Small firms that inspect dams, harbour walls and fish farms now send divers to look at things that a camera could see. They need a tethered, remotely operated underwater vehicle that two people can carry to the water's edge and work from a small boat. It must hold still in a current, ahead or sideways, and show the pilot what lies in front, above and below. It must also show the tether astern. If commands stop, it must come up by itself. It carries the buyer's sonar and positioning beacon on top, and at times a tool or sampler underneath. The buyers' own technicians repair it with hand tools.

The maker is a small vehicle builder with an electronics bench. Local firms cast, forge, weld, cut and bend sheet, machine, mould and print for it.

| Target | Value |
|---|---|
| Depth | 300 m of sea water (30 bar) |
| Size over everything | at most 850 long, 620 wide, 600 mm high |
| Mass in air | at most 60 kg |
| Payload | 7 kg, weighing 5.6 kg in water |
| Current, ahead or abeam | 0.75 m/s |
| Pilot's line of sight | 75° up to 75° down |
| Light ahead | 2,000 lm |
| Lift by crane, with snatch | 1,850 N |
| Pull of the tether, astern or broadside | 1,600 N |
| Existing surface supply | 400 V DC, 3 kW, data on the same pair, separate earth |
| Sonar | 62 dia. x 155 mm, two M5 at 44 mm, 24 V, RS-485 |
| Beacon | 64 dia. x 137 mm, two M5 at 44 mm, 24 V, RS-485 |
| Volume | 60 a year |
| Cost to build, without sonar and beacon | €14,000 |

The designer's answer:

## What the current and the crane ask

The worst current comes from the side. A closed box at the size limits, with a drag coefficient of 1, takes ½ × 1,025 × 0.75² × (0.85 × 0.60) = 147 N; the tether adds to that. Depth puts 3 MPa on every dry space. The crane and the tether pull far harder than any thruster, so each gets its own load path.

## Choices at the limits

| Question | Chosen | Rejected, and why |
|---|---|---|
| Moving in the plane | four thrusters at 45° | two astern and one across: 60 N sideways against 147 N |
| Shaft at 30 bar | magnetic coupling through a closed can | lip seal: an 8 mm shaft at 3,000 rpm rubs at 1.3 m/s under 3 MPa, far beyond plain lip seals |
| Frame | polypropylene plates | 8.3 m of 25 x 1.5 stainless tube: 7.3 kg, plus 3.5 kg of foam to float it, before any decks |
| Looking up and down | one tilting camera in a clear tube | three fixed cameras: three housings and three leads, against the cost aim |

## Six equal thrusters

I estimate 60 N from a 100 mm propeller in a nozzle. Four at 45° give 4 × 60 × 0.707 = 170 N ahead or sideways, if they push as hard in reverse, since two of them always run that way. Two upright ones give 120 N up or down.

Each motor gives 0.75 N m at 3,000 rpm, or 236 W, without a gearbox; I estimate that the propeller needs 0.73 N m, too near to count as shown: a tank test must settle its pitch. The driver's current limit allows a peak of 1.25 N m. The coupling slips at 3 N m, well above that peak, so it gives way only to the jolt of a sudden jam.

The titanium can has a 1.5 mm wall and a hoop stress of 3 × 30 / (2 × 1.5) = 30 MPa. It leaves 0.5 mm to the magnets on either side. Two ceramic 608 bearings run wet on its stub and take the thrust both ways. Two 688 bearings carry the dry shaft.

## Floating a frame that people carry

Two 15 mm side frames and two decks bolt into an open box. Polypropylene is lighter than water, so the frame needs no foam of its own. The float is syntactic foam, because light foams crush at 30 bar. About 27 litres at 0.36 kg/l lift 27 × (1.025 − 0.36) = 18 kg. It sits on top and the pod and ballast sit low, which rights the vehicle without power.

The skids reach 93 mm below the lower deck, since a tool would find no room under a deck 13 mm off the ground. Inside them are bolted two strips of the same foam, 3.1 litres in all, which lift another 3.1 × (1.025 − 0.36) = 2 kg. Without them the vehicle would be about 1 kg too heavy to surface with the payload in a dam, and on top they would shade the sonar. Lying 0.09 m below the plates that trim them, they cost 2 × 0.09 = 0.2 kg m of righting; thirteen plates under the float alone give 5.46 × 0.37 = 2 kg m.

Seventeen steel plates of 0.48 kg trim it. They come off from above when a payload goes on.

## Two load paths

**Crane.** The pull runs through shackle, post, beam and four bent stays to the lower deck.

- Beam: 925 N × 92 mm over 957 mm³ at its middle hole gives 89 MPa, against some 240 MPa for 6061-T6.
- Stay: it carries 462 N upright and 381 N across. The corner of the bend lies 9.5 mm from the nut, so the thread sees about 150 MPa, against some 205 MPa for soft 316.
- Deck: 462 N under an M8 washer is 3.4 MPa; polypropylene yields near 30 MPa.

**Tether.** The eye sits 5 mm above the level thrusters' plane, so a taut tether hardly pitches the vehicle. From astern, 1,600 N × 138 mm = 221 N m. The fin's three forward screws, on average 177 mm from its stern edge, hold that with about 420 N on average. Broadside, a steel V with feet 300 mm apart takes 1,600 × 138 / 300 = 736 N at each foot.

## A hundred watts in a closed tube

The motors and low-voltage supplies draw 39 A at 48 V, or 1.87 kW. A 95 % converter then loses 98 W. It sits on an aluminium bridge bolted to the wetted bow cap. At an estimated 0.35 K/W it runs 34 K above the sea, and 53 K at the full 3 kW, which its data sheet must allow. A fan carries the boards' heat to the tube's wall.

The pod tube is thinnest at its 162 mm waist, with 4.8 mm of wall. It collapses at about 2.6 × 69,000 × (4.8/162)^2.5 / (300/162) = 14.6 MPa.

## Seeing and lighting

The camera tilts ±85° inside a polycarbonate tube, whose bore sees 19 MPa at its ends. Even 50 g hung 18 mm off the axis needs only 9 mN m. A standard servo rated at 330 mN m is chosen for its price. Under water the tube acts as a cylinder lens, and a corrector on the camera cancels it.

Two bow lamps of 14 W light the view ahead. They are set by hand from 30° down to 45° up, which saves two sealed drives. Two more lamps and a fixed camera watch the stern. From 97 mm above the eye, a 60° picture would show a taut tether from 97 / tan 30° = 168 mm on; the camera bought must give that angle.

## Tooling only where hundreds are needed

A mould for a side frame might cost €40,000, or €670 a vehicle in the first year. The cost aim therefore settles on routed sheet. Nozzles, at 360 a year, and propellers, at 180 of each hand, do pay for moulds.

| Pieces | Material | Process, and what it asks |
|---|---|---|
| Side frames, decks | PP | routed; rounded inside corners |
| Bumper | HDPE | routed |
| Float, skid strips | syntactic foam | routed, painted |
| Saddles, cradles, lamp clamps and arms, tow fin | acetal | routed; threads cut in the plastic |
| Propellers, nozzles | PA6-GF30 | moulded; 0.75° draft |
| Housings, caps, pod tube | 6061 | turned, anodised |
| Can; motor shaft | titanium; 420 steel | turned |
| Propeller hub | PVC | turned; no anode can reach it |
| Stays; ballast; fin brace | 316 | bent rod; laser-cut; laser-cut and bent |
| Lift post, cross rod | 316 | turned |
| Camera tube | polycarbonate | turned |
| Lift beam | 6061 | laser-cut |
| Heat bridge | 6061 | milled |
| Tray, camera yoke | 5052 | laser-cut, bent |
| Servo bracket, lead guards | PA12 | sintered |

Motors, magnets, bearings, connectors, converter, modem, servo, cameras and window glass are bought.

## Plugs that cannot be confused

The stern lamps share a lead, and so do beacon and compass; the other units have their own. Lamps have 2 contacts, thrusters 3, sensors 4 and cameras 6, so no plug fits another voltage. The 400 V receptacle has a wider shell. Ties and clips keep every free length too short to reach a blade.

## Building and opening it

Thrusters, lamps, camera and pod are closed and tested on the bench. The pod goes on the lower deck, and the thrusters and camera go under the upper deck. The decks meet on the stays, then come the side frames, each with its foam strip, and the float, and last the ties that hold the leads. Hex keys and spanners do nearly all of it, and jack screws push the sealed caps off.

## Check against the brief

| Target | Verdict |
|---|---|
| 300 m | to be tested; tube stresses and collapse leave margin: polycarbonate yields near 60 MPa, and the camera tube would buckle only at about 2.6 × 2,300 × (9.5/101.6)^2.5 / (123/101.6) = 13 MPa. The flat caps, pierced by ports, have yet to be worked out |
| Size | met: 735 x 552 x 598 mm, with sonar and ties |
| Mass | estimated at 58.6 kg, which leaves 1.4 kg for a new tether eye and any error in the estimate; to be weighed; two people carry 29 kg each |
| Payload | weight to be tested: the ballast frees 17 × 0.42 = 7.14 kg in water, and about 0.5 kg of lift is spare, so 0.5 + 7.14 − 5.6 = 2.04 kg remains, and at sea four plates go back on; place met: four M8 threads, 156 x 124 mm apart, under the lower deck, which stands 93 mm off the ground |
| Comes up by itself | at sea to be tested; the lift is small and needs trimming in a tank. The controller must also stop the thrusters when commands fail, which isn't shown yet. To be tested with the payload in a dam too: fresh water lifts 58 × 0.025 = 1.45 kg less, which leaves 2.04 − 1.45 = 0.6 kg with all plates off, to carry a new tether eye and any error in the estimated mass; beyond that, foam must be added. Without the payload, three plates come off there |
| Current | to be tested: 170 N against ½ × 1,025 × 0.75² × (0.735 × 0.598) = 127 N at the real size, before tether drag, which has to be worked out and fit into the 43 N left |
| Line of sight | met: ±85°; deck and float mask part of a 60° picture beyond about 65° down and 60° up |
| Light | to be tested; about 2 × 1,300 lm |
| Crane | to be tested: beam, stays and nut seats hold by calculation, but the decks' bending is not worked out. It must be, for the tether's pull too, and both pulls proved on a vehicle before one hangs near people |
| Tether | missed: the pull from astern also bends the upper deck, and the one from broadside bends the eye bolt; neither is worked out. A swivel eye rated for side pull must replace the bolt, and the cross rod, 18 mm above its axis, must move clear so that it can turn. The eye's hold in fin and V, the rod's place and the way of the sonar's lead past both have to be worked out together |
| Supply | met: about 2 kW at rated thrust; the controller holds the total to 3 kW |
| Sonar, beacon | met: both bolt to the upper deck by two M5 at 44 mm, and get 24 V and RS-485 |
| Hand tools | met for opening and for changing whole units; open for bonded stators and magnets and pressed bearings, which hand tools can't part: they must be sold ready fitted in spare housings, shafts and hubs that hex keys and spanners change, and no such spares are listed yet |
| Cost | not costed; parts and labour must be added up against €14,000 before release; routed sheet, six equal thrusters and the standard servo serve it |
| 60 a year | not shown: the shops must be asked whether they can make that many, with 360 thrusters |

Three weak spots stay open. The steel V shades the stern thrusters and costs an estimated 4 % of thrust ahead. The bow lamps cannot follow the camera during a dive; the buyer must be asked whether the views up and down need lamps of their own. The lamp driver's current loop needs checking on the first board.

The model that follows has neither the swivel eye nor the cross rod's new place. Both hold up its release, and so do the decks' bending, the proof of both pulls, the flat caps' strength, the thrusters' stop when commands fail, and the cost.

design.py (build123d, millimetres) builds the pieces and their assembly, and ends with product, the parts list, where each made piece names the folder of its shop programs. Its other words: bodies: what moves as one, the first standing still; joins: how the copies of a body hold; joints: a tree, each at 0 in the pose drawn; stops: copies that meet at the end of a range; cables: drawn only; order: each copy with the way it comes from, and how far; show: about six seconds of the product at work; yearly: how many are made in a year; spec: the ratings, loads, sizes and flows of such a product; drives: what moves each axis; tools: tool points with their payload; balances: it walks, flies, swims or balances. Part 1 of 4:

FILE: design.py
"""Inspection-class ROV, 300 m: six magnetically coupled thrusters, a tilting camera and an electronics pod in an open frame."""

import math

from build123d import *


# x runs across, the bow with the sonar is at +y, the skids stand on z = GROUND; the finished vehicle is raised to stand on z = 0.

# ---------------------------------------------------------------- threads and seals
PORT = 11.11  # 7/16-20 UNF, the port of wet-mate bulkhead connectors
PORT_TAP, PORT_STUD = 15, 12.7
PITCH = {2: 0.4, 2.5: 0.45, 3: 0.5, 4: 0.7, 5: 0.8, 6: 1, 8: 1.25, 10: 1.5, 12: 1.75, PORT: 1.27}
TAP_DRILL = {2: 1.6, 2.5: 2.05, 3: 2.5, 4: 3.3, 5: 4.2, 6: 5, PORT: 9.9}
CLEAR = {2: 2.4, 2.5: 2.7, 3: 3.4, 4: 4.5, 5: 5.5, 6: 6.6, 8: 9, 10: 10.5}
SINK = 2.24  # ISO 10642 head, in thread diameters
GROOVE = {2: 2.65, 2.5: 3.3, 3.53: 4.7}  # O-ring groove's width for each cord
WASHER = {6: (6.4, 12, 1.6), 8: (8.4, 16, 1.6), 12: (13, 24, 2.5)}  # ISO 7089
LARGE_WASHER = (8.4, 24, 2)  # ISO 7093 M8
SPRING_WASHER = (6.2, 12.5, 0.5)  # disc spring DIN 2093 B 12.5, pressed flat from 0.85
NUT = {6: (10, 5.2, 7), 8: (13, 6.8, 9.2), 12: (18, 10.8, 14.4)}  # across flats, height, height with nylon insert
GRIP = 0.1  # holes in plastic are this much under the metal that is pressed into them
DOWEL, DOWEL_IN, DOWEL_BORE = (6, 10, 12), 20, 30  # cross dowels (thread, diameter, length), and the bolt holes that meet them

# ---------------------------------------------------------------- frame
WIDTH, HEIGHT, PLATE = 550, 460, 15
GROUND = -80  # leaves a tool 93 under the lower deck
INSIDE = WIDTH / 2 - PLATE
EDGE_R = 3
LOWER_Z, UPPER_Z = 13, 348  # undersides of the decks
LOWER_TOP, UPPER_TOP = LOWER_Z + PLATE, UPPER_Z + PLATE
BOLT_PITCH = 47
DOWEL_FLOOR = (PLATE - DOWEL[2]) / 2  # the blind hole sets the thread at the bolt's height
RAIL_BOLTS = [side * (112 + k * BOLT_PITCH) for side in (-1, 1) for k in range(5)]
SKID_BOLTS = [side * y for side in (-1, 1) for y in (26, *(141 + k * BOLT_PITCH for k in range(3)))]
ROD_Y, BOW_LAMP_Y, POST_Z = -351, 334, 228
SKID, RAIL_LOW, RAIL_HIGH, HANDLE = 42, 331, 380, 436  # edges of the windows
ARCH_Z, ARCH_R, ARCH_BAND = 206, 152, 30
# Outlines are corners: (y, z, radius).
FRAME_OUTLINE = [(-300, GROUND, 40), (270, GROUND, 40), (318, 55, 150), (353, 230, 500), (341, 393, 15), (198, HEIGHT, 60),
                 (-288, HEIGHT, 20), (-352, 405, 20), (-372, 220, 1000), (-353, 45, 40)]
FRAME_WINDOWS = [[(-340, RAIL_HIGH, 5), (-92, RAIL_HIGH, 8), (-110, HANDLE, 8), (-278, HANDLE, 12)],
                 [(92, RAIL_HIGH, 8), (330, RAIL_HIGH, 5), (196, HANDLE, 30), (110, HANDLE, 8)],
                 [(-331, 182, 12), (-320, SKID, 12), (-156, SKID, 8)],
                 [(162, SKID, 8), (280, SKID, 40), (324, 188, 8)]]
BAY_WINDOW = [(-330, RAIL_LOW, 15), (-336, 226, 12), (-108, SKID, 20), (120, SKID, 20), (320, 222, 12), (320, RAIL_LOW, 10)]
GRIP_WINDOW = [(-86, HANDLE, 8), (-62, 366, 0), (62, 366, 0), (86, HANDLE, 8)]
ROD_D, ROD_TAP = 9.525, 17
# A strip of foam inside each skid carries the payload in fresh water
SKID_FLOAT_Y, SKID_FLOAT_Z, SKID_FLOAT_T = (-290, 260), (GROUND + 14, 8), 38  # it stays clear of the ground and of the stays' ends
SKID_FLOAT_BOLTS = [(y, -29) for y in (-250, -15, 220)]

LOWER_STERN, LOWER_SHOULDER, LOWER_BOW = -350, -273, 262
LOWER_RIM, STERN_WINDOW_X, STERN_WINDOW_Y = 24, 140, -268
LOWER_WINDOWS = [(0, -58, 110, 130, 20), (0, -212, 190, 60, 20), (0, 145, 180, 100, 20),  # x, y, width, length, radius
                 *[(side * 161, 0, 122, 160, 25) for side in (-1, 1)]]  # these two pass the vertical thrusters' wash
DRAIN_X, DRAIN_Y, DRAIN_W, DRAIN_L = 218, 212, 14, 70
TIE_HOLES, LAMP_TIES = 16, [(110, -236, 90), (185, 248, 0)]  # pitch of a tie's two holes; x, y and heading of the right lamps' leads there

UPPER_STERN, UPPER_BOW, TONGUE_X = -322, 325, 237
UPPER_WINDOWS = [*[(side * 55, y, 56, 80, 20) for side in (-1, 1) for y in (-190, 175)],
                 *[(a * 188, b * 160, 60, 90, 15) for a in (-1, 1) for b in (-1, 1)]]
SKY_NOTCH, SKY_NOTCH_Y = 66, 254  # the camera looks up through this
# The tow fin hangs under the deck and puts the tether's eye in the plane of the level thrusters
FIN_T, FIN_Y, FIN_END, FIN_ROOT, FIN_LEG, EYE_Z = 25, -332, -115, 30, 30, 210
FIN_OUTLINE = [(FIN_Y, UPPER_Z, 2), (FIN_Y, EYE_Z - 18, 4), (FIN_Y + 35, EYE_Z - 18, 15), (FIN_END, UPPER_Z - FIN_ROOT, 10), (FIN_END, UPPER_Z, 2)]
FIN_WINDOW = [(FIN_Y + FIN_LEG, UPPER_Z - FIN_ROOT, 10), (FIN_Y + FIN_LEG, EYE_Z + 18, 10), (FIN_END - 50, UPPER_Z - FIN_ROOT, 10)]
FIN_BOLTS, FIN_TAP = [(0, y) for y in (-317, -250, -180, -155, -130)], 22
EYE_DOWEL, EYE_DOWEL_IN, EYE_SHANK, EYE_HOLE = (10, 16, FIN_T), 25, 40, 39
# A V of sheet steel under the eye's collar takes the tether's side pull to two feet, which are bolted through the deck
BRACE_T, BRACE_R, BRACE_X, BRACE_NECK, BRACE_CROTCH, BRACE_KEEL = 4.76, 5, 150, 36, 33, 24
BRACE_H, BRACE_Y = UPPER_Z - EYE_Z, FIN_Y - BRACE_T
BRACE_FOOT_W, BRACE_FOOT_L, BRACE_KNEE, BRACE_BOLT_PITCH, BRACE_BOLT_IN = 56, 34, 22, 32, 17
BRACE_BREAK = 0.3  # hands and the tether meet the V's cut edges, which are broken so much on both faces

STAY_D, STAY_R, STAY_Y = 7.94, 16, 92  # 5/16 rod, which takes a cut M8 thread
STAY_PATH = [(245, LOWER_Z - 1), (245, 46), (20, 319), (20, 376)]  # x, z; each bend lies 10 from its nut, or the pull would bend the threads
STAY_THREADS, FOOT_POCKET = (27, 50), (22, 8.5)  # the lowest nuts lie sunk in the deck
STEEL_PLATE = 9.53
BEAM_T, BEAM_END, BEAM_WAIST, BEAM_L = 12.7, (76, 30), 50, 2 * STAY_Y + 30
BEAM_ANODE = (0, 50)
BALLAST_X, BALLAST_Y, BALLAST_W, BALLAST_L, BALLAST_BOLTS = 175, 143, 100, 65, 60  # clear of the stays
BALLAST_STACKS = [(4, 50), (5, 60), (4, 50), (4, 50)]  # plates, and the length of their screws; the left bow stack balances the sonar and the brace
BALLAST_HOLE, BALLAST_NUT = 10, (12, 14, 18, 1.5)  # the captive nut: barrel, its length, flange, its thickness
TOOL_MOUNT = (156, 124)  # across and along, between four more of these nuts, which hold a tool under the deck

# ---------------------------------------------------------------- float, bumper, lifting point
FLOAT_X, FLOAT_TOP, FLOAT_EDGE_R = INSIDE - 1, 462, 8
STERN_Y, STERN_R, STERN_Z, STERN_RUN = -380, 1680, 398, 92  # the stern is an arc in plan
STERN_CENTRE = STERN_Y + STERN_R
BOW_Y, BOW_Z, BOW_RUN = 340, 414, 97
CREASE_R, LIP_R = 60, 12
WELL_R, MOUTH_R = 84, 15  # the slots of the vertical thrusters
CHEEK_Z, CHEEK_Y = 344, -325  # the stern's corners beside the bumper
FLOAT_BOLTS = [(a * 128, b * 173) for a in (-1, 1) for b in (-1, 1)]
SLEEVE_D, SLEEVE_HEAD_D, SLEEVE_HEAD, SLEEVE_SEAT, SLEEVE_HOLE, SLEEVE_POCKET = 14, 21.5, 4, 420, 14.5, 22
FLOOD_HOLES, FLOOD_D = [(side * 86, 102) for side in (-1, 1)], 40
SKY_WELL = ((0, BOW_Y + 10), 140)  # a scoop in the bow's slope, over the camera
BEACON_Y, BEACON_WELL_Y, BEACON_WELL = -298, -304, 88
SONAR_AT, SONAR_WELL, SENSOR_BOLTS = (151, 283), 68, 44
COMPASS_Y, COMPASS_D, COMPASS_H, COMPASS_TAP = 170, 56, 26, 13  # under the upper deck, far from the currents in the pod
PLUG_WAY = 28  # passes the locking sleeve on the sonar's lead
LEAD_GROOVE, BEACON_TURN = (26, 108, 30), 25  # width, length and depth of the beacon lead's groove, which passes beside the tow fin
NUT_POCKET = (70, 26, 14)  # over the nuts of the stays
BUMPER_X, BUMPER_Z, BUMPER_TOP, BUMPER_PLAY = 238, 340, 385, 1
BUMPER_R, BUMPER_WALL, BUMPER_DEPTH, BUMPER_TAP = STERN_R + 6, 12, 34, 17
BUMPER_BOLTS = [(x, STERN_CENTRE - math.sqrt((BUMPER_R - 23) ** 2 - x * x)) for x in (-180, 0, 180)]
POST_D, POST_NECK, POST_FLATS, POST_END, POST_THREAD, PIN_Z = 22.2, 16, 14, 315, 22, 472
NECK_Z, NECK_PLAY = UPPER_Z - 6, 0.4  # the neck's flats key the post in the lift beam
POST_TOP, POST_WELL, PIN_D = PIN_Z + 12, 24, 8
SHACKLE_JAW, SHACKLE_L, SHACKLE_EYE = 16, 42, 18

# ---------------------------------------------------------------- thruster: z along its axis, 0 in the nozzle
LEVEL_X, LEVEL_Y, LEVEL_Z, LEVEL_ANGLE = 183, 185, 205, 45
VERTICAL_X, VERTICAL_Z = 170, 401
PROP_D, TIP_GAP, PROP_PITCH, BLADES, BLADE_Z = 100, 1.5, 85, 3, 2
BLADE_ROWS = [(18, 24, 4.2), (29, 30, 3.6), (40, 37, 2.8), (51, 42, 2)]  # radius, chord, thickness
ROOT_R = 1.5  # each blade is blended into the spinner
THROAT = PROP_D / 2 + TIP_GAP
NOZZLE_END, NOZZLE_WALL, LIP, LIP_T = 24, 4.2, (61, -29), 4  # the inlet's lip: radius and z of its centre
ARMS, ARM_CHORD, ARM_T, DRAFT = 4, 10, 3.8, 0.75
SLOPE = math.tan(math.radians(DRAFT))
# The motor, the coupling and their housing
BODY_D, BODY_FRONT, BODY_REAR, BAND_D, BAND_L = 56, -24, -102, 63, 11.5
WAIST_D, WAIST_Z, SEAT_L = 55, -63, 46
STATOR_D, STATOR_BORE, STATOR_Z, STACK, WINDING = 50, 35, -46, 25, 4
ROTOR_D, ROTOR_BORE, ROTOR_OVER = 33.8, 26, 2
BOND, TIGHT = 0.05, 0.02  # play for adhesive; reamed under size for dowels and bushes
WALL_Z, CAN_SEAT = -39, 35
CAN_FLANGE_D, CAN_FLANGE, CAN_SPIGOT, CAN_D, CAN_BORE, CAN_END = 52, 4, 13, 30, 27, 15.5
CAN_RING, TAIL_RING, RING_STEPS = 32, 47, (2.4, 7.4)  # O-rings' bores; the grooves' distance from the flange
FRONT_BOLTS, TAIL_BOLTS, M3_TAP = 44, 56.5, 7.5
TAIL_FLANGE, TAIL_SPIGOT, TAIL_PORT = 8, 13, 15.3
TAIL_ANODE, TAIL_ANODE_TAP = (20, 10, 4), 8  # diameter, height, screw
TAIL_BOND_ANGLE = 112.5  # a screw on a toothed washer joins the housing to the cap and its anode
GUARD_D, GUARD_T, GUARD_H, GUARD_BORE, GUARD_BOSS, GUARD_BOLTS, GUARD_FOOT, GUARD_TAP = 38, 1.5, 13.5, 17, (32, 20), 24, 5, 6.5
MOTOR_BEARING, HUB_BEARING = (8, 16, 5, 10.6), (8, 22, 7, 12.5)  # 688 and 608: bore, outside, width, inner ring
JOURNAL, STUB_D = MOTOR_BEARING[0] + 0.002, HUB_BEARING[0] - 0.01  # j5 in the turning inner rings, g6 in the standing ones
BEARING_SEAT, HUB_BORE = MOTOR_BEARING[1] + 0.01, HUB_BEARING[1] - 0.06  # H7; a press in the plastic hub, which no anode could reach
FRONT_BEARING_Z, REAR_BEARING_Z = 6.5, BODY_REAR + TAIL_SPIGOT - MOTOR_BEARING[2]
WAVE, WAVE_T, WAVE_FITTED, WAVE_INTO = (11.8, 15.8), 0.25, 1.6, 0.2  # the wave spring behind the rear bearing takes up the end play
WAVE_Z = REAR_BEARING_Z - WAVE_FITTED
MAGNET_Z, MAGNET_L, INNER_MAGNET, OUTER_MAGNET = -11, 16, (20, 26), (31, 40)
HUB_D, HUB_Z, HUB_SEAT_Z, HUB_LIP, HUB_BOLTS, STUB_TAP = 44, -12, 18.5, 19, 33, 10
HUB_END = HUB_SEAT_Z + 2 * HUB_BEARING[2]
STUB_END, STUB_WASHER = HUB_END - 0.4, (5.3, 12, 1)  # the stub ends short, so that its screw clamps the inner rings
SPINNER_D, SPINNER_END, SPINNER_SEAT, SPINNER_WALL, SCALLOP, BOSS = 50, 56, HUB_END + 4, 2.6, 6.4, 13
COLLAR_END, COLLAR_SEAT = HUB_Z - 1, BODY_FRONT + 7.5
# The saddles are fins, edge-on to the flow
SADDLE_T, SADDLE_EDGE_R, SADDLE_TAP = 20, 8, 22
SEAT_FRONT, SEAT_REAR = WAIST_Z + SEAT_L / 2, WAIST_Z - SEAT_L / 2
SADDLE_L, SADDLE_RAKE, SADDLE_BOLTS, SADDLE_WAY = UPPER_Z - LEVEL_Z, 12, (-52, -86), (-66, 89)  # a level thruster's
SPAR_L, SPAR_STEP, SPAR_BOLTS = 140, WELL_R - 8, (98, 128)  # a vertical thruster's
STRAP_W, STRAP_T, STRAP_PITCH, STRAP_SLOT, STRAP_WEB = 9, 0.7, 19, 5.5, 33  # hose clamp bands with worm locks, and their slots

# Turned outlines are corners: (diameter, z) or (diameter, z, chamfer).
HOUSING_OUTSIDE = [(BODY_D, BODY_FRONT, 0.5), (BODY_D, BODY_REAR + BAND_L + 3.5), (BAND_D, BODY_REAR + BAND_L), (BAND_D, BODY_REAR, 0.5)]
HOUSING_BORE = [(STATOR_D + BOND, BODY_REAR, 0.8), (STATOR_D + BOND, STATOR_Z), (STATOR_D - 1.6, STATOR_Z), (STATOR_D - 1.6, WALL_Z),
                (CAN_SEAT, WALL_Z, 0.3), (CAN_SEAT, BODY_FRONT, 0.8)]
TAIL_SPIGOT_SIDE = [(STATOR_D, BODY_REAR + TAIL_SPIGOT, 0.8), (STATOR_D, BODY_REAR), (BAND_D, BODY_REAR)]
TAIL_BACK = [(BAND_D, BODY_REAR - TAIL_FLANGE, 0.5)]
TAIL_SEAT = [(WAVE[0] + 0.2, WAVE_Z - 0.5), (WAVE[0] + 0.2, WAVE_Z), (BEARING_SEAT, WAVE_Z), (BEARING_SEAT, BODY_REAR + TAIL_SPIGOT, 0.4)]
CAN_NOSE = [(STUB_D, STUB_END, 0.3), (STUB_D, HUB_SEAT_Z), (12, HUB_SEAT_Z), (12, CAN_END), (CAN_D, CAN_END, 3),
            (CAN_D, BODY_FRONT + CAN_FLANGE), (CAN_FLANGE_D, BODY_FRONT + CAN_FLANGE, 0.3)]
CAN_SPIGOT_SIDE = [(CAN_SEAT - 0.05, BODY_FRONT - CAN_SPIGOT, 0.8), (CAN_SEAT - 0.05, BODY_FRONT), (CAN_FLANGE_D, BODY_FRONT)]
CAN_INSIDE = [(CAN_BORE, BODY_FRONT - CAN_SPIGOT, 0.5), (CAN_BORE, FRONT_BEARING_Z), (BEARING_SEAT, FRONT_BEARING_Z, 0.4),
              (BEARING_SEAT, FRONT_BEARING_Z + MOTOR_BEARING[2]), (13.5, FRONT_BEARING_Z + MOTOR_BEARING[2]), (13.5, FRONT_BEARING_Z + MOTOR_BEARING[2] + 1)]
ROTOR_Z = STATOR_Z + ROTOR_OVER  # the rotor ring's front face
SHAFT_COLLAR, SHAFT_NECK, SHAFT_NECK_Z, SHAFT_NECK_L = 29, 12, ROTOR_Z + 4, 27  # the neck saves weight
SHAFT_FRONT = [(JOURNAL, FRONT_BEARING_Z + MOTOR_BEARING[2], 0.3), (JOURNAL, FRONT_BEARING_Z), (10.4, FRONT_BEARING_Z), (10.4, MAGNET_Z + MAGNET_L),
               (INNER_MAGNET[0] - BOND, MAGNET_Z + MAGNET_L, 0.5), (INNER_MAGNET[0] - BOND, MAGNET_Z), (22, MAGNET_Z), (22, ROTOR_Z + 2), (SHAFT_COLLAR, ROTOR_Z + 2, 0.3)]
SHAFT_REAR = [(JOURNAL, REAR_BEARING_Z, 0.3), (JOURNAL, REAR_BEARING_Z + MOTOR_BEARING[2]), (10.4, REAR_BEARING_Z + MOTOR_BEARING[2]), (10.4, ROTOR_Z - STACK - 5),
              (ROTOR_BORE - BOND, ROTOR_Z - STACK - 5, 0.5), (ROTOR_BORE - BOND, ROTOR_Z), (SHAFT_COLLAR, ROTOR_Z)]
HUB_CUP = [(OUTER_MAGNET[1] + BOND, HUB_Z, 0.4), (OUTER_MAGNET[1] + BOND, MAGNET_Z + MAGNET_L), (CAN_D + 3, MAGNET_Z + MAGNET_L), (CAN_D + 3, CAN_END + 1),
           (HUB_LIP, CAN_END + 1)]
HUB_SEAT = [(HUB_BORE, HUB_END, 0.4), (HUB_BORE, HUB_SEAT_Z), (HUB_LIP, HUB_SEAT_Z)]

# ---------------------------------------------------------------- electronics pod
POD_Z, POD_STERN, POD_L, POD_D, POD_BORE = 122, -228, 300, 168.3, 152.4
POD_BOW = POD_STERN + POD_L
POD_SEAT, POD_SEAT_L, POD_GROOVE, POD_RING, POD_RING_STEPS = 155, 24, 149.4, 148.82, (4, 12.5)  # for AS568-257 rings
LID_D, LID_FLANGE, LID_SPIGOT, LID_POCKET_D, LID_FLOOR = 177, 10, 22, 136, 8
LID_BOLTS, LID_SCREWS, JACK_SCREW, JACK_ANGLE, ANVIL = 161.6, 6, 4, 30, (3, 8)
ANVIL_HOLE = ANVIL[1] + 1.5
KEY_DOWEL, KEY_ANGLE, BOND_ANGLE, TOOTH_WASHER = (3, 14), 165, 30, (3.2, 6, 0.6)  # a dowel clocks each cap, and a screw of its own bonds it to the tube
PORT_CIRCLE, PORTS, ANODE, LID_TAP = 108, 10, (40, 12, 6), 10
LID_SPIGOT_SIDE = [(POD_SEAT - 0.1, LID_SPIGOT, 1), (POD_SEAT - 0.1, 0), (LID_D, 0)]
LID_POCKET = [(LID_POCKET_D, LID_SPIGOT, 0.5), (LID_POCKET_D, LID_FLOOR)]
POD_END = [(POD_SEAT, 0, 1), (POD_SEAT, POD_SEAT_L), (POD_BORE, POD_SEAT_L + 3)]
CRADLE_Y, CRADLE_X, CRADLE_FEET, CRADLE_BOLTS = (-150, 35), 116, 140, 200
CAP_R, CAP_H, CRADLE_TAP, SPLIT = 100, 36, 27, 1
POD_WAIST = 162  # the tube's waist, whose shoulders hold it between the cradles; it collapses at 140 bar
POD_WAIST_Z, POD_WAIST_L = CRADLE_Y[0] - POD_STERN - PLATE / 2 - 0.5, CRADLE_Y[1] - CRADLE_Y[0] + PLATE + 1
# The tray and what it carries
TRAY_T, TRAY_R, TRAY_W, TRAY_L, TRAY_BED = 4.76, 6, 138, 258, 222
FOOT_W, FOOT_H, FOOT_BOLTS, FOOT_BOLT_Z = 60, 32, 36, 22
TRAY_Y = POD_BOW - LID_FLOOR - TRAY_L / 2
DISC_D, DISC_T, DISC_RIM = 150, 10, 6
BOARD_T, STANDOFF, STANDOFF_STUD, BOARD_HOLE, BOARD_MARGIN = 1.6, 8, 4, 3.2, 4
DRIVER_SIZE, CONTROL_SIZE, POWER_SIZE = (67, 55), (132, 50), (120, 70)
DRIVERS_AT = [(side * 34.5, 83 - 56 * row) for row in range(3) for side in (1, -1)]
CONTROL_AT, POWER_AT, CONVERTER_AT, MODEM_AT = (0, -84), (0, -29), (0, 59), (0, -88)
# Where each board takes its leads
DRIVER_PLUGS = {"supply": (20, 0), "phases": (-27, 0), "signal": (18, -22)}
POWER_PLUGS = {"plus": (8, -28), "minus": (-8, -28), "control": (-26, 28), "modem": (26, 28), "fan": (37, 28), "brake": (38, -8.5),
               **{k: (-side * 47, 17 * (1 - row)) for k, (side, row) in enumerate((s, r) for r in range(3) for s in (1, -1))}}
CONTROL_PLUGS = {**{k: (side * (9 + 13 * row), 19) for k, (side, row) in enumerate((s, r) for r in range(3) for s in (1, -1))},
                 "bow left lamp": (-49, 19), "bow right lamp": (49, 19), "supply": (-52, 0), "modem": (52, 0), "converter": (60.5, 0),
                 "stern camera": (-44, -19), "camera": (-23, -19), "depth": (-3, -19), "beacon": (13, -19), "sonar": (29, -19), "stern lamps": (45, -19)}
LUG_T, LUG_BARREL, LUG_L = 0.75, 3.3, 11  # the earth's ring terminals
LOCK_WASHER = {4: (4.1, 7.6, 0.9), 5: (5.1, 9.2, 1.2)}  # DIN 127
FAN_W, FAN_T, FAN_BOLTS, FAN_BORE, FAN_HUB, FAN_STRUT, FAN_DROP = 50, 15, 40, 47.2, 25, 2.2, 36  # a standard 50 mm fan, under the tray
CONVERTER_SIZE, MODEM_SIZE, MODULE_EAR = (112, 100, 28), (100, 40, 22), (10, 5)
BRIDGE_T, BRIDGE_H, BRIDGE_NECK, BRIDGE_FLANGE, BRIDGE_R = 12.7, 31.75, 72, 12, 10  # the heat bridge, from the converter to the bow cap
BRIDGE_BOLTS, BRIDGE_BOLT_Z, TRAY_BOLTS = 36, 9, (56, 70)
BRAKE_SIZE, BRAKE_BODY, BRAKE_EAR, BRAKE_BOLTS, BRAKE_SPAN = (49, 28, 15), 14, 2.5, (39.7, 21.4), 70  # a standard 50 W resistor in aluminium
BRAKE_DROP = 30.5  # it lies on the bow cap, under the heat bridge

# ---------------------------------------------------------------- tilting camera: z along the tube, from the servo's cap
CAMERA_X, CAMERA_Y, CAMERA_DROP, TILT = -84, 288, 54, 85
CAMERA_Z = UPPER_Z - CAMERA_DROP
TUBE_D, TUBE_BORE, TUBE_SEAT, TUBE_L = 101.6, 82.55, 84, 123
END_D, END_FLANGE, END_SPIGOT, END_RECESS_D, END_RECESS = 116, 14, 13, 74, 11
END_RING, END_RING_STEPS, END_PORT, END_BOLTS, END_TAP = 80, (2, 7.3), 23, 24, 12
END_JACK, END_JACK_CIRCLE, END_BREAK = 4, 93, 0.5
END_SPIGOT_SIDE = [(TUBE_SEAT - 0.1, END_SPIGOT, 0.8), (TUBE_SEAT - 0.1, 0), (END_D, 0, END_BREAK)]
END_POCKET = [(END_RECESS_D, -END_FLANGE, 0.5), (END_RECESS_D, END_RECESS - END_FLANGE)]
TUBE_END = [(TUBE_SEAT, 0, 1), (TUBE_SEAT, END_SPIGOT + 2), (TUBE_BORE, END_SPIGOT + 3)]
PIVOT_D, PIVOT_L, PIVOT_IN, BUSH = 4, 16, 9, (5.5, 4, 9.5, 0.75)  # bush: outside, length, flange, its thickness
PIVOT_HOLE = PIVOT_IN + 1.5
SERVO_L, SERVO_W, SERVO_AXIS, SERVO_UP, SERVO_DOWN = 40.4, 20, 10.1, 10, 26.7  # standard servo case
SERVO_EARS, SERVO_EAR_T, SERVO_HOLES, SERVO_TOP = 54.5, 2.5, (49.5, 10), 16.6
SERVO_GROMMET, SERVO_GROMMET_Z = (4, 6, 4.5), -22  # where its lead leaves
SERVO_MID, SERVO_Z, HORN_D, HORN_BOLTS = SERVO_AXIS - SERVO_L / 2, 30, 20, 14
INSERT = (4, 6)  # M3 heat-set insert: outside, length
BRACKET_BASE, BRACKET_BOLTS, BRACKET_TAP = 3, [(-18, side * 18) for side in (-1, 1)], 9
BRACKET_WALL, BRACKET_PLAY, BRACKET_SLOT = 2.5, 0.3, (7, 9)
YOKE_T, YOKE_R, YOKE_SPAN, YOKE_W, YOKE_BACK, YOKE_NOSE, KEY_HOLE = 1.9, 2, 48, 40, 18, 12, 4
MODULE_W, MODULE_BOLTS, MODULE_LEAD, MODULE_L, HOOD_D = 32, 28, 10, 34, 18
# Under water the tube is a cylinder lens of f = -150 about the tilt axis; the corrector, 20 ahead of that axis, cancels it
CORRECTOR_F, CORRECTOR_T, GLASS_INDEX = 130, 3, 1.517

# ---------------------------------------------------------------- lamps: z along the beam, 0 in the clamp
STERN_LAMP_X, STERN_LAMP_Y, BOW_LAMP_DIP, BOW_LAMP_BACK = 175, -275, 30, 29  # the bow lamps stand back, inside the frames' outline
STERN_CAMERA_AT = (52, -290)
BOW_LAMP_RISE, BOW_LAMP_TOE, BOW_LAMP_OUT, ELBOW_TURN = 45, 20, 15, 20  # they can be set that far up, look inward, and stand forward in their clamps
LAMP_D, LAMP_REAR, LAMP_HEAD_D, LAMP_HEAD_Z = 50, -40, 69, 11
WINDOW_D, WINDOW_T, WINDOW_SEAT, GASKET_T = 50, 12, 14, 0.5  # a ground window, 50 +0/-0.1 by 12 +/-0.1, on a gasket
WINDOW_BORE, WINDOW_PLAY = WINDOW_D + 0.1, 0.2  # the largest window goes in, and the bezel stays off the thickest
WINDOW_GROOVE, LED_POCKET, LED_FLOOR = 53, 42, 8
LAMP_FRONT = WINDOW_SEAT + GASKET_T + WINDOW_T + WINDOW_PLAY
LAMP_ANODE, LAMP_ANODE_X = (12, 8, 3), 17.5
LED_BOARD_D, LED_BOLTS, LED_TAP = 40, 32, 6
PAD_T, PAD_SQUEEZE, PAD_BORE = 0.5, 0.06, 8  # the insulating pad under the board
LED_BOARD_Z = LED_FLOOR + PAD_T - PAD_SQUEEZE
BEZEL_T, BEZEL_BORE, BEZEL_BOLTS = 4, 45, 61
LAMP_OUTSIDE = [(LAMP_D, LAMP_REAR, 1.5), (LAMP_D, LAMP_HEAD_Z), (LAMP_HEAD_D, LAMP_HEAD_Z, 0.5)]
LAMP_INSIDE = [(WINDOW_GROOVE, LAMP_FRONT, 0.4), (WINDOW_GROOVE, LAMP_FRONT - GROOVE[2]), (WINDOW_BORE, LAMP_FRONT - GROOVE[2], 0.2), (WINDOW_BORE, WINDOW_SEAT),
               (LED_POCKET, WINDOW_SEAT, 0.3), (LED_POCKET, LED_FLOOR)]
BEZEL_INSIDE = [(BEZEL_BORE, BEZEL_T, 2), (BEZEL_BORE, 0)]
CLAMP_T, CLAMP_R, CLAMP_FOOT, CLAMP_W, CLAMP_LUG, CLAMP_SCREW, CLAMP_SLIT = 20, 33, 41, 30, 45, 37, 5
CLAMP_BASE, AIM_PINS, AIM_PIN, AIM_PIN_IN, AIM_HOLE = 42, 28, (6, 16), 9, 6.1  # dowels hold the aim at the stern
LAMP_ARM_T, LAMP_ARM_PIN, LOCK_R, LOCK_TAP = 12, 20, 14, 13  # at the bow a lock screw in a curved slot holds it
AIM_TAP, AIM_DRILL = 14, 20  # the pivot's thread, and its drill, which runs out in the lamp's seat

# ---------------------------------------------------------------- wet-mate connectors: z out of the port
HEX, HEX_H, SOCKET_D, SOCKET_END, SLEEVE_Z, COLLAR_Z, PLUG_END, TAIL_END, GLAND_END = 19, 6.5, 15.88, 24, 10, 41, 66, 135, 24
TETHER_SHELL, TETHER_HEX, TETHER_CONTACTS = 5, 22, 3  # the 400 V connector is this much wider, so that no other plug fits it, nor its plug another socket
ELBOW_Z, ELBOW_END, GLAND_ELBOW_Z, GLAND_ELBOW_END = COLLAR_Z + 12, 25, 15, 22
# Each voltage has its own number of contacts, on a circle with one place left empty: a plug fits no other socket, and its own one way only
CONTACT_D, CONTACT_L, CONTACT_CIRCLE = 2, 9, 9
CONNECTORS = {"thruster": ("Bulkhead connector", "Cable plug", 3), "lamp": ("Lamp connector", "Lamp plug", 2),
              "sensor": ("Sensor connector", "Sensor plug", 4), "camera": ("Camera connector", "Camera plug", 6)}
CONTACTS = {kind: count for kind, (_, _, count) in CONNECTORS.items()}

LEAD_D, MOTOR_LEAD_D, GREEN_D, TIE_W, TIE_T = 6, 7.5, 8, 3.6, 1.2  # the wet leads and their ties
# No length of lead between two ties or clips is long enough to reach a propeller
ROD_TIE_X, STAY_TIE_Z, LOOP_TIE_Z = 150, (92, 212, 250, 285), 88
CLIP_W, CLIP_T, CLIP_REACH, CLIP_TAP = 10, 1.5, 12, 10  # ties with an eyelet for a screw
FRAME_CLIPS, CAP_CLIP = {"lamp": (246, 134, -20), "sonar": (-232, 128, 50)}, (87, 26)  # the screw's place, and the lead's lean from the vertical
CORE_D, PHASES_D, BUS_D = 2.2, 5.4, 6.3  # over the insulation: AWG 16; three of these in a sleeve; 10 mm2

UP = (Align.CENTER, Align.CENTER, Align.MIN)
DOWN = (Align.CENTER, Align.CENTER, Align.MAX)
FLIP = Rot(180, 0, 0)


# ================================================================ sketch and hole helpers
def rounded(corners):
    """A face through corners (u, v, radius)."""
    with BuildSketch(mode=Mode.PRIVATE) as outline:
        Polygon(*[corner[:2] for corner in corners], align=None)
        for u, v, radius in corners:
            if radius:
                fillet(outline.vertices().sort_by_distance((u, v, 0))[0], radius)
    face = outline.sketch.face()
    return face if face.normal_at().Z > 0 else -face


def chamfered(corners):
    """The points (radius, z) of a turned outline, with its chamfers cut."""
    points = [Vector(corner[0] / 2, corner[1]) for corner in corners]
    cut = []
    for k, (corner, point) in enumerate(zip(corners, points)):
        if len(corner) == 3:
            cut += [point + (other - point).normalized() * corner[2] for other in (points[k - 1], points[(k + 1) % len(points)])]
        else:
            cut.append(point)
    return [(point.X, point.Y) for point in cut]


def turned(corners):
    """The half section of a turned piece, to be revolved about z."""
    return Face(Wire.make_polygon([(r, 0, z) for r, z in chamfered(corners)]))


def groove(root, z, width, outside):
    """The half section of a groove from z upward."""
    return turned([(root, z), (outside + 1, z), (outside + 1, z + width), (root, z + width)])


def circle(diameter, count, start=0):
    """The places (x, y) on a bolt circle."""
    turns = [math.radians(start + 360 * k / count) for k in range(count)]
    return [(diameter / 2 * math.cos(turn), diameter / 2 * math.sin(turn)) for turn in turns]


def pair(distance):
    return [(-distance / 2, 0), (distance / 2, 0)]


def grid(across, along, centre=(0, 0)):
    return [(centre[0] + a * across / 2, centre[1] + b * along / 2) for a in (-1, 1) for b in (-1, 1)]


def board_holes(size, centre=(0, 0)):
    return grid(size[0] - 2 * BOARD_MARGIN, size[1] - 2 * BOARD_MARGIN, centre)


def module_holes(size, centre=(0, 0)):
    return grid(size[0] - MODULE_EAR[0], size[1] - 18, centre)


def frame(origin, z, x=None):
    """A place whose z and x point those ways."""
    return Location(Plane(origin, x_dir=x, z_dir=z))


def on_face(points, z, down=False):
    """Places on a face at height z that looks up, or down."""
    return [Pos(x, y, z) * (FLIP if down else Pos()) for x, y in points]


def drilled(diameter, depth):
    Cylinder(diameter / 2, depth, align=DOWN, mode=Mode.SUBTRACT)


def drill_depth(size, depth):
    return depth + 2 * PITCH[size]


def tapped(size, depth, core=None):
    """A blind thread, and its tap drill's hole."""
    drilled(size, depth)
    drilled(TAP_DRILL[size], core or drill_depth(size, depth))


def pointed(diameter, depth):
    drilled(diameter, depth)
    with Locations((0, 0, -depth)):
        Cone(0, diameter / 2, 0.3 * diameter, align=DOWN, mode=Mode.SUBTRACT)


def countersunk(size, depth):
    drilled(CLEAR[size], depth)
    Cone(CLEAR[size] / 2, SINK * size / 2, (SINK * size - CLEAR[size]) / 2, align=DOWN, mode=Mode.SUBTRACT)


# ================================================================ where the units stand
def level_thruster(across, along):
    """The four level thrusters form a diamond, with their nozzles outboard."""
    lean = math.radians(LEVEL_ANGLE)
    return frame((across * LEVEL_X, along * LEVEL_Y, LEVEL_Z), (across * math.sin(lean), -along * math.cos(lean), 0), (0, 0, -1))


THRUSTERS = {  # name: place, and the propeller's hand; local -x points along the saddle
    "stern right": (level_thruster(1, -1), 1), "stern left": (level_thruster(-1, -1), -1),
    "bow right": (level_thruster(1, 1), -1), "bow left": (level_thruster(-1, 1), 1),
    "vertical right": (frame((VERTICAL_X, 0, VERTICAL_Z), (0, 0, 1), (1, 0, 0)), 1),
    "vertical left": (frame((-VERTICAL_X, 0, VERTICAL_Z), (0, 0, 1), (-1, 0, 0)), -1)}
SADDLE_AT = frame((0, 0, 0), (0, -1, 0), (0, 0, 1))  # a saddle's x is its thruster's axis, and its y the distance from it
SADDLE_HOLES = {"Saddle": [frame((x, SADDLE_L, 0), (0, 1, 0)) for x in SADDLE_BOLTS],
                "Vertical saddle": [frame((UPPER_Z - VERTICAL_Z, y, 0), (1, 0, 0)) for y in SPAR_BOLTS]}
CAMERA_ENDS = [frame((CAMERA_X, CAMERA_Y, CAMERA_Z), (1, 0, 0), (0, 0, 1)), frame((CAMERA_X + TUBE_L, CAMERA_Y, CAMERA_Z), (-1, 0, 0), (0, 0, 1))]
END_HOLES = [frame((CAMERA_DROP, y, -END_FLANGE / 2), (1, 0, 0)) for y, _ in pair(END_BOLTS)]


def in_plan(places):
    return [(round(place.position.X, 3), round(place.position.Y, 3)) for place in places]


def saddle_of(name):
    return "Vertical saddle" if "vertical" in name else "Saddle"


def saddle_bolts(name):
    return in_plan(THRUSTERS[name][0] * SADDLE_AT * hole for hole in SADDLE_HOLES[saddle_of(name)])


def aim_pins(bolts):
    return [(x + across, y) for x, y in bolts for across, _ in pair(AIM_PINS)]


CAMERA_BOLTS = in_plan(end * hole for end in CAMERA_ENDS for hole in END_HOLES)
BEACON_AT = Pos(0, BEACON_Y, UPPER_TOP) * Rot(0, 0, BEACON_TURN)
BEACON_BOLTS = in_plan(BEACON_AT * Pos(*at) for at in pair(SENSOR_BOLTS))
SONAR_BOLTS = [(SONAR_AT[0] + x, SONAR_AT[1] + y) for x, y in circle(SENSOR_BOLTS, 2, 45)]
COMPASS_AT = Pos(0, COMPASS_Y, UPPER_Z) * Rot(0, 0, -90) * FLIP
COMPASS_BOLTS = in_plan(COMPASS_AT * Pos(*at) for at in pair(SENSOR_BOLTS))
BRACE_AT = frame((0, BRACE_Y, EYE_Z), (0, 1, 0), (-1, 0, 0))
BRACE_HOLES = [frame((side * BRACE_X + x, BRACE_H, BRACE_BOLT_IN), (0, 1, 0)) for side in (-1, 1) for x, _ in pair(BRACE_BOLT_PITCH)]
BRACE_BOLTS = in_plan(BRACE_AT * hole for hole in BRACE_HOLES)
STAY_FEET, STAY_HEADS = grid(2 * STAY_PATH[0][0], 2 * STAY_Y), grid(2 * STAY_PATH[-1][0], 2 * STAY_Y)
BALLAST_AT = grid(2 * BALLAST_X, 2 * BALLAST_Y)
BALLAST_HOLES = [(x + across, y) for x, y in BALLAST_AT for across, _ in pair(BALLAST_BOLTS)]
TOOL_HOLES = grid(*TOOL_MOUNT)
STERN_LAMP_BOLTS = [(x, STERN_LAMP_Y) for x, _ in pair(2 * STERN_LAMP_X)]
CRADLE_HOLES = [(x, y) for y in CRADLE_Y for x, _ in pair(CRADLE_FEET)]
FRAME_HOLES = [*[(y, UPPER_Z + PLATE / 2) for y in RAIL_BOLTS], *[(y, LOWER_Z + PLATE / 2) for y in SKID_BOLTS], (ROD_Y, POST_Z), (BOW_LAMP_Y, POST_Z)]
FRAME_PIN, FRAME_PIN_HOLE = (BOW_LAMP_Y, POST_Z - LAMP_ARM_PIN), 8  # a blind hole in the inner face
FRAME_CLIP_HOLES = [clip[:2] for clip in FRAME_CLIPS.values()]
UPPER_SUNK = [*[bolt for name in THRUSTERS for bolt in saddle_bolts(name)], *CAMERA_BOLTS, *FIN_BOLTS, *BRACE_BOLTS, *COMPASS_BOLTS, STERN_CAMERA_AT]
UPPER_PLAIN = {6: BUMPER_BOLTS, 5: [*BEACON_BOLTS, *SONAR_BOLTS], 8: [*FLOAT_BOLTS, *STAY_HEADS]}
LOWER_SUNK = [*CRADLE_HOLES, *STERN_LAMP_BOLTS]
DECK_TIES = [Pos(side * x, y, LOWER_TOP) * Rot(0, 0, turn - 90) for side in (1, -1) for x, y, turn in LAMP_TIES]
LOWER_PLAIN = {6: in_plan(at * Pos(x, 0) for at in DECK_TIES for x, _ in pair(TIE_HOLES)), 8: STAY_FEET}


def deck_dowels(bolts):
    return [(side * (INSIDE - DOWEL_IN), y) for side in (-1, 1) for y in bolts]


def deck_edge_holes(bolts):
    return [frame((side * INSIDE, y, PLATE / 2), (side, 0, 0)) for side in (-1, 1) for y in bolts]


# ================================================================ frame
def frame_profile():
    with BuildSketch() as profile:
        add(rounded(FRAME_OUTLINE))
        add([rounded(window) for window in FRAME_WINDOWS], mode=Mode.SUBTRACT)
        with BuildSketch(mode=Mode.SUBTRACT) as grip:  # the hand hole over the arch
            add(rounded(GRIP_WINDOW))
            with Locations((0, ARCH_Z)):
                Circle(ARCH_R + ARCH_BAND, mode=Mode.SUBTRACT)
            fillet(grip.vertices().group_by(Axis.Y)[0], 6)
        with BuildSketch(mode=Mode.SUBTRACT) as bay:  # the arch clears the vertical thruster's wash
            with Locations((0, ARCH_Z)):
                Circle(ARCH_R)
            split(bisect_by=Plane.XZ.offset(-RAIL_LOW), keep=Keep.BOTTOM)
            add(rounded(BAY_WINDOW))
            fillet([v for v in bay.vertices() if abs(v.X) < ARCH_R and abs(v.Y - RAIL_LOW) < 0.01], 30)
    return profile.sketch


def make_right_frame():
    with BuildPart() as side:
        extrude(frame_profile(), PLATE, dir=(0, 0, 1))
        faces = side.faces().sort_by(Axis.Z)
        fillet(faces[0].edges() + faces[-1].edges(), EDGE_R)
        with Locations(on_face(FRAME_HOLES, PLATE)):
            countersunk(6, PLATE)
        with Locations(on_face(SKID_FLOAT_BOLTS, PLATE)):
            countersunk(8, PLATE)
        with Locations(on_face([FRAME_PIN], 0, down=True)):
            drilled(AIM_HOLE, FRAME_PIN_HOLE)
        with Locations(on_face(FRAME_CLIP_HOLES, 0, down=True)):
            tapped(5, CLIP_TAP)
    return side.part


def make_left_frame():
    with BuildPart() as side:
        add(mirror(make_right_frame(), Plane.XY, mode=Mode.PRIVATE))
    return side.part


def make_skid_float():  # of the float's foam and paint
    (stern, bow), (low, high) = SKID_FLOAT_Y, SKID_FLOAT_Z
    with BuildPart() as strip:
        extrude(rounded([(stern, low, 15), (bow, low, 15), (bow, high, 15), (stern, high, 15)]), SKID_FLOAT_T / 2, both=True)
        with Locations(SKID_FLOAT_BOLTS):
            Hole(CLEAR[8] / 2)
    return strip.part


def lower_deck_profile():
    rise = LOWER_SHOULDER - LOWER_STERN
    radius = (INSIDE ** 2 + rise ** 2) / (2 * rise)
    with BuildSketch() as profile:
        with BuildLine():
            Polyline((INSIDE, LOWER_SHOULDER), (INSIDE, LOWER_BOW), (-INSIDE, LOWER_BOW), (-INSIDE, LOWER_SHOULDER))
            ThreePointArc((-INSIDE, LOWER_SHOULDER), (0, LOWER_STERN), (INSIDE, LOWER_SHOULDER))
        make_face()
        fillet(profile.vertices(), 6)
        with BuildSketch(mode=Mode.SUBTRACT) as window:  # leaves the bowed edge as a guard bar
            with Locations((0, LOWER_STERN + radius)):
                Circle(radius - LOWER_RIM)
            with Locations((0, STERN_WINDOW_Y)):
                Rectangle(2 * STERN_WINDOW_X, rise, align=(Align.CENTER, Align.MAX), mode=Mode.INTERSECT)
            fillet(window.vertices(), 12)
        for x, y, *size in LOWER_WINDOWS:
            with Locations((x, y)):
                RectangleRounded(*size, mode=Mode.SUBTRACT)
        with GridLocations(2 * DRAIN_X, 2 * DRAIN_Y, 2, 2):
            SlotOverall(DRAIN_L, DRAIN_W, rotation=90, mode=Mode.SUBTRACT)
    return profile.sketch


def make_lower_deck():
    with BuildPart() as deck:
        extrude(lower_deck_profile(), PLATE, dir=(0, 0, 1))
        fillet(deck.faces().sort_by(Axis.Z)[-1].edges(), EDGE_R)
        with Locations(on_face(LOWER_SUNK, 0, down=True)):
            countersunk(6, PLATE)
        for size, holes in LOWER_PLAIN.items():
            with Locations(holes):
                Hole(CLEAR[size] / 2)
        with Locations(on_face(STAY_FEET, 0, down=True)):
            drilled(*FOOT_POCKET)
        with Locations(BALLAST_HOLES + TOOL_HOLES):
            Hole((BALLAST_NUT[0] - GRIP) / 2)
        with Locations(aim_pins(STERN_LAMP_BOLTS)):
            Hole(AIM_HOLE / 2)
        with Locations(on_face(deck_dowels(SKID_BOLTS), PLATE)):
            drilled(DOWEL[1] - GRIP, PLATE - DOWEL_FLOOR)
        with Locations(deck_edge_holes(SKID_BOLTS)):
            pointed(CLEAR[6], DOWEL_BORE)
    return deck.part


def upper_deck_profile():
    with BuildSketch() as profile:
        with Locations((0, STERN_CENTRE)):  # the tongue that carries the bumper
            Circle(BUMPER_R - BUMPER_WALL - 0.5)
        with Locations((0, UPPER_STERN)):
            Rectangle(2 * TONGUE_X, 100, align=(Align.CENTER, Align.MAX), mode=Mode.INTERSECT)
            Rectangle(2 * INSIDE, UPPER_BOW - UPPER_STERN, align=(Align.CENTER, Align.MIN))
        with Locations(pair(2 * INSIDE)):
            SlotCenterToCenter(2 * (INSIDE - VERTICAL_X), 2 * WELL_R, mode=Mode.SUBTRACT)
        with Locations((0, UPPER_BOW)):
            RectangleRounded(SKY_NOTCH, 2 * (UPPER_BOW - SKY_NOTCH_Y), 15, mode=Mode.SUBTRACT)
        fillet([v for v in profile.vertices() if abs(v.X) > VERTICAL_X + 1 or v.Y > UPPER_BOW - 0.01], 5)
        for x, y, *size in UPPER_WINDOWS:
            with Locations((x, y)):
                RectangleRounded(*size, mode=Mode.SUBTRACT)
        with Locations(SONAR_AT):
            Circle(PLUG_WAY / 2, mode=Mode.SUBTRACT)
        Circle((POST_NECK + NECK_PLAY) / 2, mode=Mode.SUBTRACT)
    return profile.sketch


def make_upper_deck():
    with BuildPart() as deck:
        extrude(upper_deck_profile(), PLATE, dir=(0, 0, 1))
        with Locations(on_face(UPPER_SUNK, PLATE)):
            countersunk(6, PLATE)
        for size, holes in UPPER_PLAIN.items():
            with Locations(holes):
                Hole(CLEAR[size] / 2)
        with Locations(aim_pins([STERN_CAMERA_AT])):
            Hole(AIM_HOLE / 2)
        with Locations(on_face(deck_dowels(RAIL_BOLTS), PLATE)):
            drilled(DOWEL[1] - GRIP, PLATE - DOWEL_FLOOR)
        with Locations(deck_edge_holes(RAIL_BOLTS)):
            pointed(CLEAR[6], DOWEL_BORE)
    return deck.part


def make_cross_rod():
    with BuildPart() as rod:
        Cylinder(ROD_D / 2, 2 * INSIDE)
        chamfer(rod.edges().filter_by(GeomType.CIRCLE), 0.3)
        with Locations(Pos(0, 0, INSIDE), Pos(0, 0, -INSIDE) * FLIP):
            tapped(6, ROD_TAP)
    return rod.part


def make_stay():
    with BuildPart() as stay:
        with BuildLine(Plane.XZ) as path:
            FilletPolyline(*STAY_PATH, radius=STAY_R)
        with BuildSketch(Plane.XY.offset(STAY_PATH[0][1])):
            with Locations((STAY_PATH[0][0], 0)):
                Circle(STAY_D / 2)
        sweep(path=path.wire())
    return stay.part


def lift_beam_profile():
    with BuildSketch() as profile:
        Rectangle(BEAM_WAIST, BEAM_L)
        with Locations((0, STAY_Y), (0, -STAY_Y)):
            Rectangle(*BEAM_END)
        fillet(profile.vertices(), 6)
        with BuildSketch(mode=Mode.SUBTRACT):
            Circle((POST_NECK + NECK_PLAY) / 2)
            Rectangle(POST_FLATS + NECK_PLAY, POST_D, mode=Mode.INTERSECT)
    return profile.sketch


def make_lift_beam():
    with BuildPart() as beam:
        extrude(lift_beam_profile(), BEAM_T, dir=(0, 0, 1))
        with Locations(STAY_HEADS):
            Hole(CLEAR[8] / 2)
        with Locations(BEAM_ANODE):
            Hole(ANODE[2] / 2)
    return beam.part


FIN_HOLES = [frame((y, UPPER_Z, 0), (0, 1, 0)) for _, y in FIN_BOLTS]

FIN_EYE, FIN_DOWEL = frame((FIN_Y, EYE_Z, 0), (-1, 0, 0), (0, 0, 1)), (FIN_Y + EYE_DOWEL_IN, EYE_Z)


def tow_fin_profile():
    with BuildSketch() as profile:
        add(rounded(FIN_OUTLINE))
        add(rounded(FIN_WINDOW), mode=Mode.SUBTRACT)
    return profile.sketch


def make_tow_fin():
    with BuildPart() as fin:
        extrude(tow_fin_profile(), FIN_T / 2, both=True)
        with Locations(FIN_HOLES):
            tapped(6, FIN_TAP)
        with Locations(FIN_DOWEL):
            Hole((EYE_DOWEL[1] - GRIP) / 2)
        with Locations(FIN_EYE):
            pointed(CLEAR[EYE_DOWEL[0]], EYE_HOLE)
    return fin.part


def fin_brace_profile(reach):
    """The brace from astern, its feet reaching that far over the eye; the legs are widest at the eye, whose offset bends them."""
    knee, inner, outer = BRACE_H - BRACE_KNEE, BRACE_X - BRACE_FOOT_W / 2, BRACE_X + BRACE_FOOT_W / 2
    half = [(inner, knee, 6), (inner, reach, 3), (outer, reach, 3), (outer, knee, 3), (inner + BRACE_NECK, knee, 10)]
    with BuildSketch() as profile:
        add(rounded([(0, BRACE_CROTCH, 15), *half, (0, -BRACE_KEEL, 18), *[(-x, y, radius) for x, y, radius in half[::-1]]]))
        Circle(CLEAR[EYE_DOWEL[0]] / 2, mode=Mode.SUBTRACT)
    return profile.sketch


def make_fin_brace():
    with BuildPart() as brace:
        extrude(Plane.YZ * channel(2 * BRACE_H, BRACE_FOOT_L, BRACE_T, BRACE_R), 2 * BRACE_X, both=True)
        extrude(fin_brace_profile(BRACE_H + BRACE_FOOT_L), BRACE_FOOT_L, dir=(0, 0, 1), mode=Mode.INTERSECT)
        fillet([e for e in brace.edges().group_by(Axis.Z)[-1] if e.length < BRACE_T + 0.01], 3)
        with Locations(BRACE_HOLES):
            drilled(CLEAR[6], BRACE_T)
    return brace.part


POST_STUD = [(12, POST_END, 1.2), (12, NECK_Z), (POST_NECK, NECK_Z, 0.5), (POST_NECK, UPPER_TOP), (POST_D, UPPER_TOP)]
POST_HEAD = [(POST_D, POST_TOP, 3)]
HEAD_FLATS_Z, NECK_FLATS_Z, PIN_HOLE = FLOAT_TOP - 1, UPPER_Z + 1, PIN_D + 0.5


def make_lift_post():
    with BuildPart() as post:
        revolve(turned([(0, POST_END), *POST_STUD, *POST_HEAD, (0, POST_TOP)]), Axis.Z)
        with Locations(on_face(pair(POST_FLATS + POST_D), HEAD_FLATS_Z)):
            Box(POST_D, POST_D, POST_TOP, align=UP, mode=Mode.SUBTRACT)
        with Locations(on_face(pair(POST_FLATS + POST_D), NECK_FLATS_Z)):
            Box(POST_D, POST_D, POST_TOP, align=DOWN, mode=Mode.SUBTRACT)
        with Locations(frame((0, 0, PIN_Z), (1, 0, 0))):
            Hole(PIN_HOLE / 2)
    return post.part


def ballast_profile():
    with BuildSketch() as profile:
        RectangleRounded(BALLAST_W, BALLAST_L, 6)
        with Locations(pair(BALLAST_BOLTS)):
            Circle(BALLAST_HOLE / 2, mode=Mode.SUBTRACT)
    return profile.sketch


def make_ballast_plate():
    with BuildPart() as plate:
        extrude(ballast_profile(), STEEL_PLATE, dir=(0, 0, 1))
    return plate.part


# ================================================================ float
def bumper_profile(play=0):
    """The bumper in plan; with play, the rebate that the float has for it."""
    with BuildSketch() as profile:
        with Locations((0, STERN_CENTRE)):
            Circle(BUMPER_R + 30 * play)
            Circle(BUMPER_R - BUMPER_DEPTH - play, mode=Mode.SUBTRACT)
        with Locations((0, STERN_Y)):
            Rectangle(2 * (BUMPER_X + play), 200, mode=Mode.INTERSECT)
        corners = profile.vertices().group_by(Axis.Y)
        fillet(corners[-1], 10 + play)
        fillet(corners[0], 5)
    return profile.sketch


def make_bumper():
    with BuildPart() as bumper:
        extrude(Pos(0, 0, BUMPER_Z) * bumper_profile(), BUMPER_TOP - BUMPER_Z, dir=(0, 0, 1))
        with Locations((0, STERN_CENTRE, UPPER_TOP)):  # the rebate for the deck
            drilled(2 * (BUMPER_R - BUMPER_WALL), UPPER_TOP)
        with Locations(on_face(BUMPER_BOLTS, UPPER_TOP, down=True)):
            tapped(6, BUMPER_TAP)
    return bumper.part


def float_hull():
    """The float's outer form, before its holes and its underside are cut."""
    with BuildPart() as hull:
        section = rounded([(STERN_Y - 10, CHEEK_Z, 0), (BOW_Y, CHEEK_Z, 0), (BOW_Y, BOW_Z, LIP_R),
                           (BOW_Y - BOW_RUN, FLOAT_TOP, CREASE_R), (STERN_Y - 10, FLOAT_TOP, 0)])
        extrude(Plane.YZ * section, FLOAT_X, both=True)
        fall = (FLOAT_TOP - STERN_Z) / STERN_RUN
        stern = turned([(0, 0), (2 * STERN_R, 0), (2 * STERN_R, STERN_Z), (2 * (STERN_R - 2 * STERN_RUN), STERN_Z + 2 * STERN_RUN * fall), (0, STERN_Z + 2 * STERN_RUN * fall)])
        revolve(Pos(0, STERN_CENTRE) * stern, Axis((0, STERN_CENTRE, 0), (0, 0, 1)), mode=Mode.INTERSECT)
        arcs = [e for e in hull.edges().filter_by(GeomType.CIRCLE) if e.radius > STERN_R / 2]
        fillet([e for e in arcs if abs(e.arc_center.Z - FLOAT_TOP) < 0.01], CREASE_R)
        arcs = [e for e in hull.edges().filter_by(GeomType.CIRCLE) if e.radius > STERN_R / 2]
        fillet([e for e in arcs if abs(e.arc_center.Z - STERN_Z) < 0.01], LIP_R)
        with BuildSketch():
            with Locations(pair(2 * INSIDE)):
                SlotCenterToCenter(2 * (INSIDE - VERTICAL_X), 2 * WELL_R)
        extrude(amount=FLOAT_TOP, mode=Mode.SUBTRACT)
        fillet([e for e in hull.edges().filter_by(Axis.Z) if abs(e.center().X) > FLOAT_X - 0.01 and abs(e.center().Y) < WELL_R + 0.01], MOUTH_R)
        flanks = [f for f in hull.faces() if abs(f.normal_at().Z) < 1e-6 and abs(f.center().Y) < BOW_Y - 1]
        rim = [e for f in flanks for e in f.edges() if e.center().Z > CHEEK_Z + 1 and sum(e in other.edges() for other in flanks) == 1]
        fillet(rim, FLOAT_EDGE_R)
    return hull.part


FLOAT_WELLS = [((0, BEACON_WELL_Y), BEACON_WELL), (SONAR_AT, SONAR_WELL), ((0, 0), POST_WELL), SKY_WELL, *[(at, FLOOD_D) for at in FLOOD_HOLES]]


def nut_pockets():
    with BuildSketch(mode=Mode.PRIVATE) as pockets:
        with Locations((0, STAY_Y), (0, -STAY_Y)):
            SlotOverall(*NUT_POCKET[:2])
    return pockets.sketch


def lead_groove():
    with BuildSketch(mode=Mode.PRIVATE) as slot:
        with Locations(Pos(0, BEACON_Y) * Rot(0, 0, BEACON_TURN) * Pos(0, LEAD_GROOVE[1] / 2)):
            SlotCenterToCenter(LEAD_GROOVE[1], LEAD_GROOVE[0], rotation=90)
    return slot.sketch


def make_float():  # syntactic foam of 0.36 g/cm3 under yellow paint
    with BuildPart() as block:
        add(float_hull())
        with BuildSketch():  # the underside lies on the upper deck, but for the two cheeks
            Rectangle(WIDTH, 2 * WIDTH)
            with Locations([(x, CHEEK_Y) for x, _ in pair(2 * (BUMPER_X + BUMPER_PLAY) + 100)]):
                Rectangle(100, 100, align=(Align.CENTER, Align.MAX), mode=Mode.SUBTRACT)
        extrude(amount=UPPER_TOP, mode=Mode.SUBTRACT)
        extrude(bumper_profile(BUMPER_PLAY), BUMPER_TOP + BUMPER_PLAY, dir=(0, 0, 1), mode=Mode.SUBTRACT)
        for at, diameter in FLOAT_WELLS:
            with Locations(on_face([at], FLOAT_TOP)):
                drilled(diameter, FLOAT_TOP)
        with Locations(on_face(FLOAT_BOLTS, FLOAT_TOP)):
            drilled(SLEEVE_POCKET, FLOAT_TOP - SLEEVE_SEAT)
            drilled(SLEEVE_HOLE, FLOAT_TOP)
        extrude(nut_pockets(), UPPER_TOP + NUT_POCKET[2], mode=Mode.SUBTRACT)
        extrude(lead_groove(), UPPER_TOP + LEAD_GROOVE[2], mode=Mode.SUBTRACT)
    return block.part


SLEEVE_L = SLEEVE_SEAT - UPPER_TOP
SLEEVE_SHANK = [(SLEEVE_D, -SLEEVE_L, 0.5), (SLEEVE_D, 0), (SLEEVE_HEAD_D, 0)]


def make_float_sleeve():
    with BuildPart() as sleeve:
        revolve(turned([(0, -SLEEVE_L), *SLEEVE_SHANK, (SLEEVE_HEAD_D, SLEEVE_HEAD, 0.5), (0, SLEEVE_HEAD)]), Axis.Z)
        Hole(CLEAR[8] / 2)
    return sleeve.part
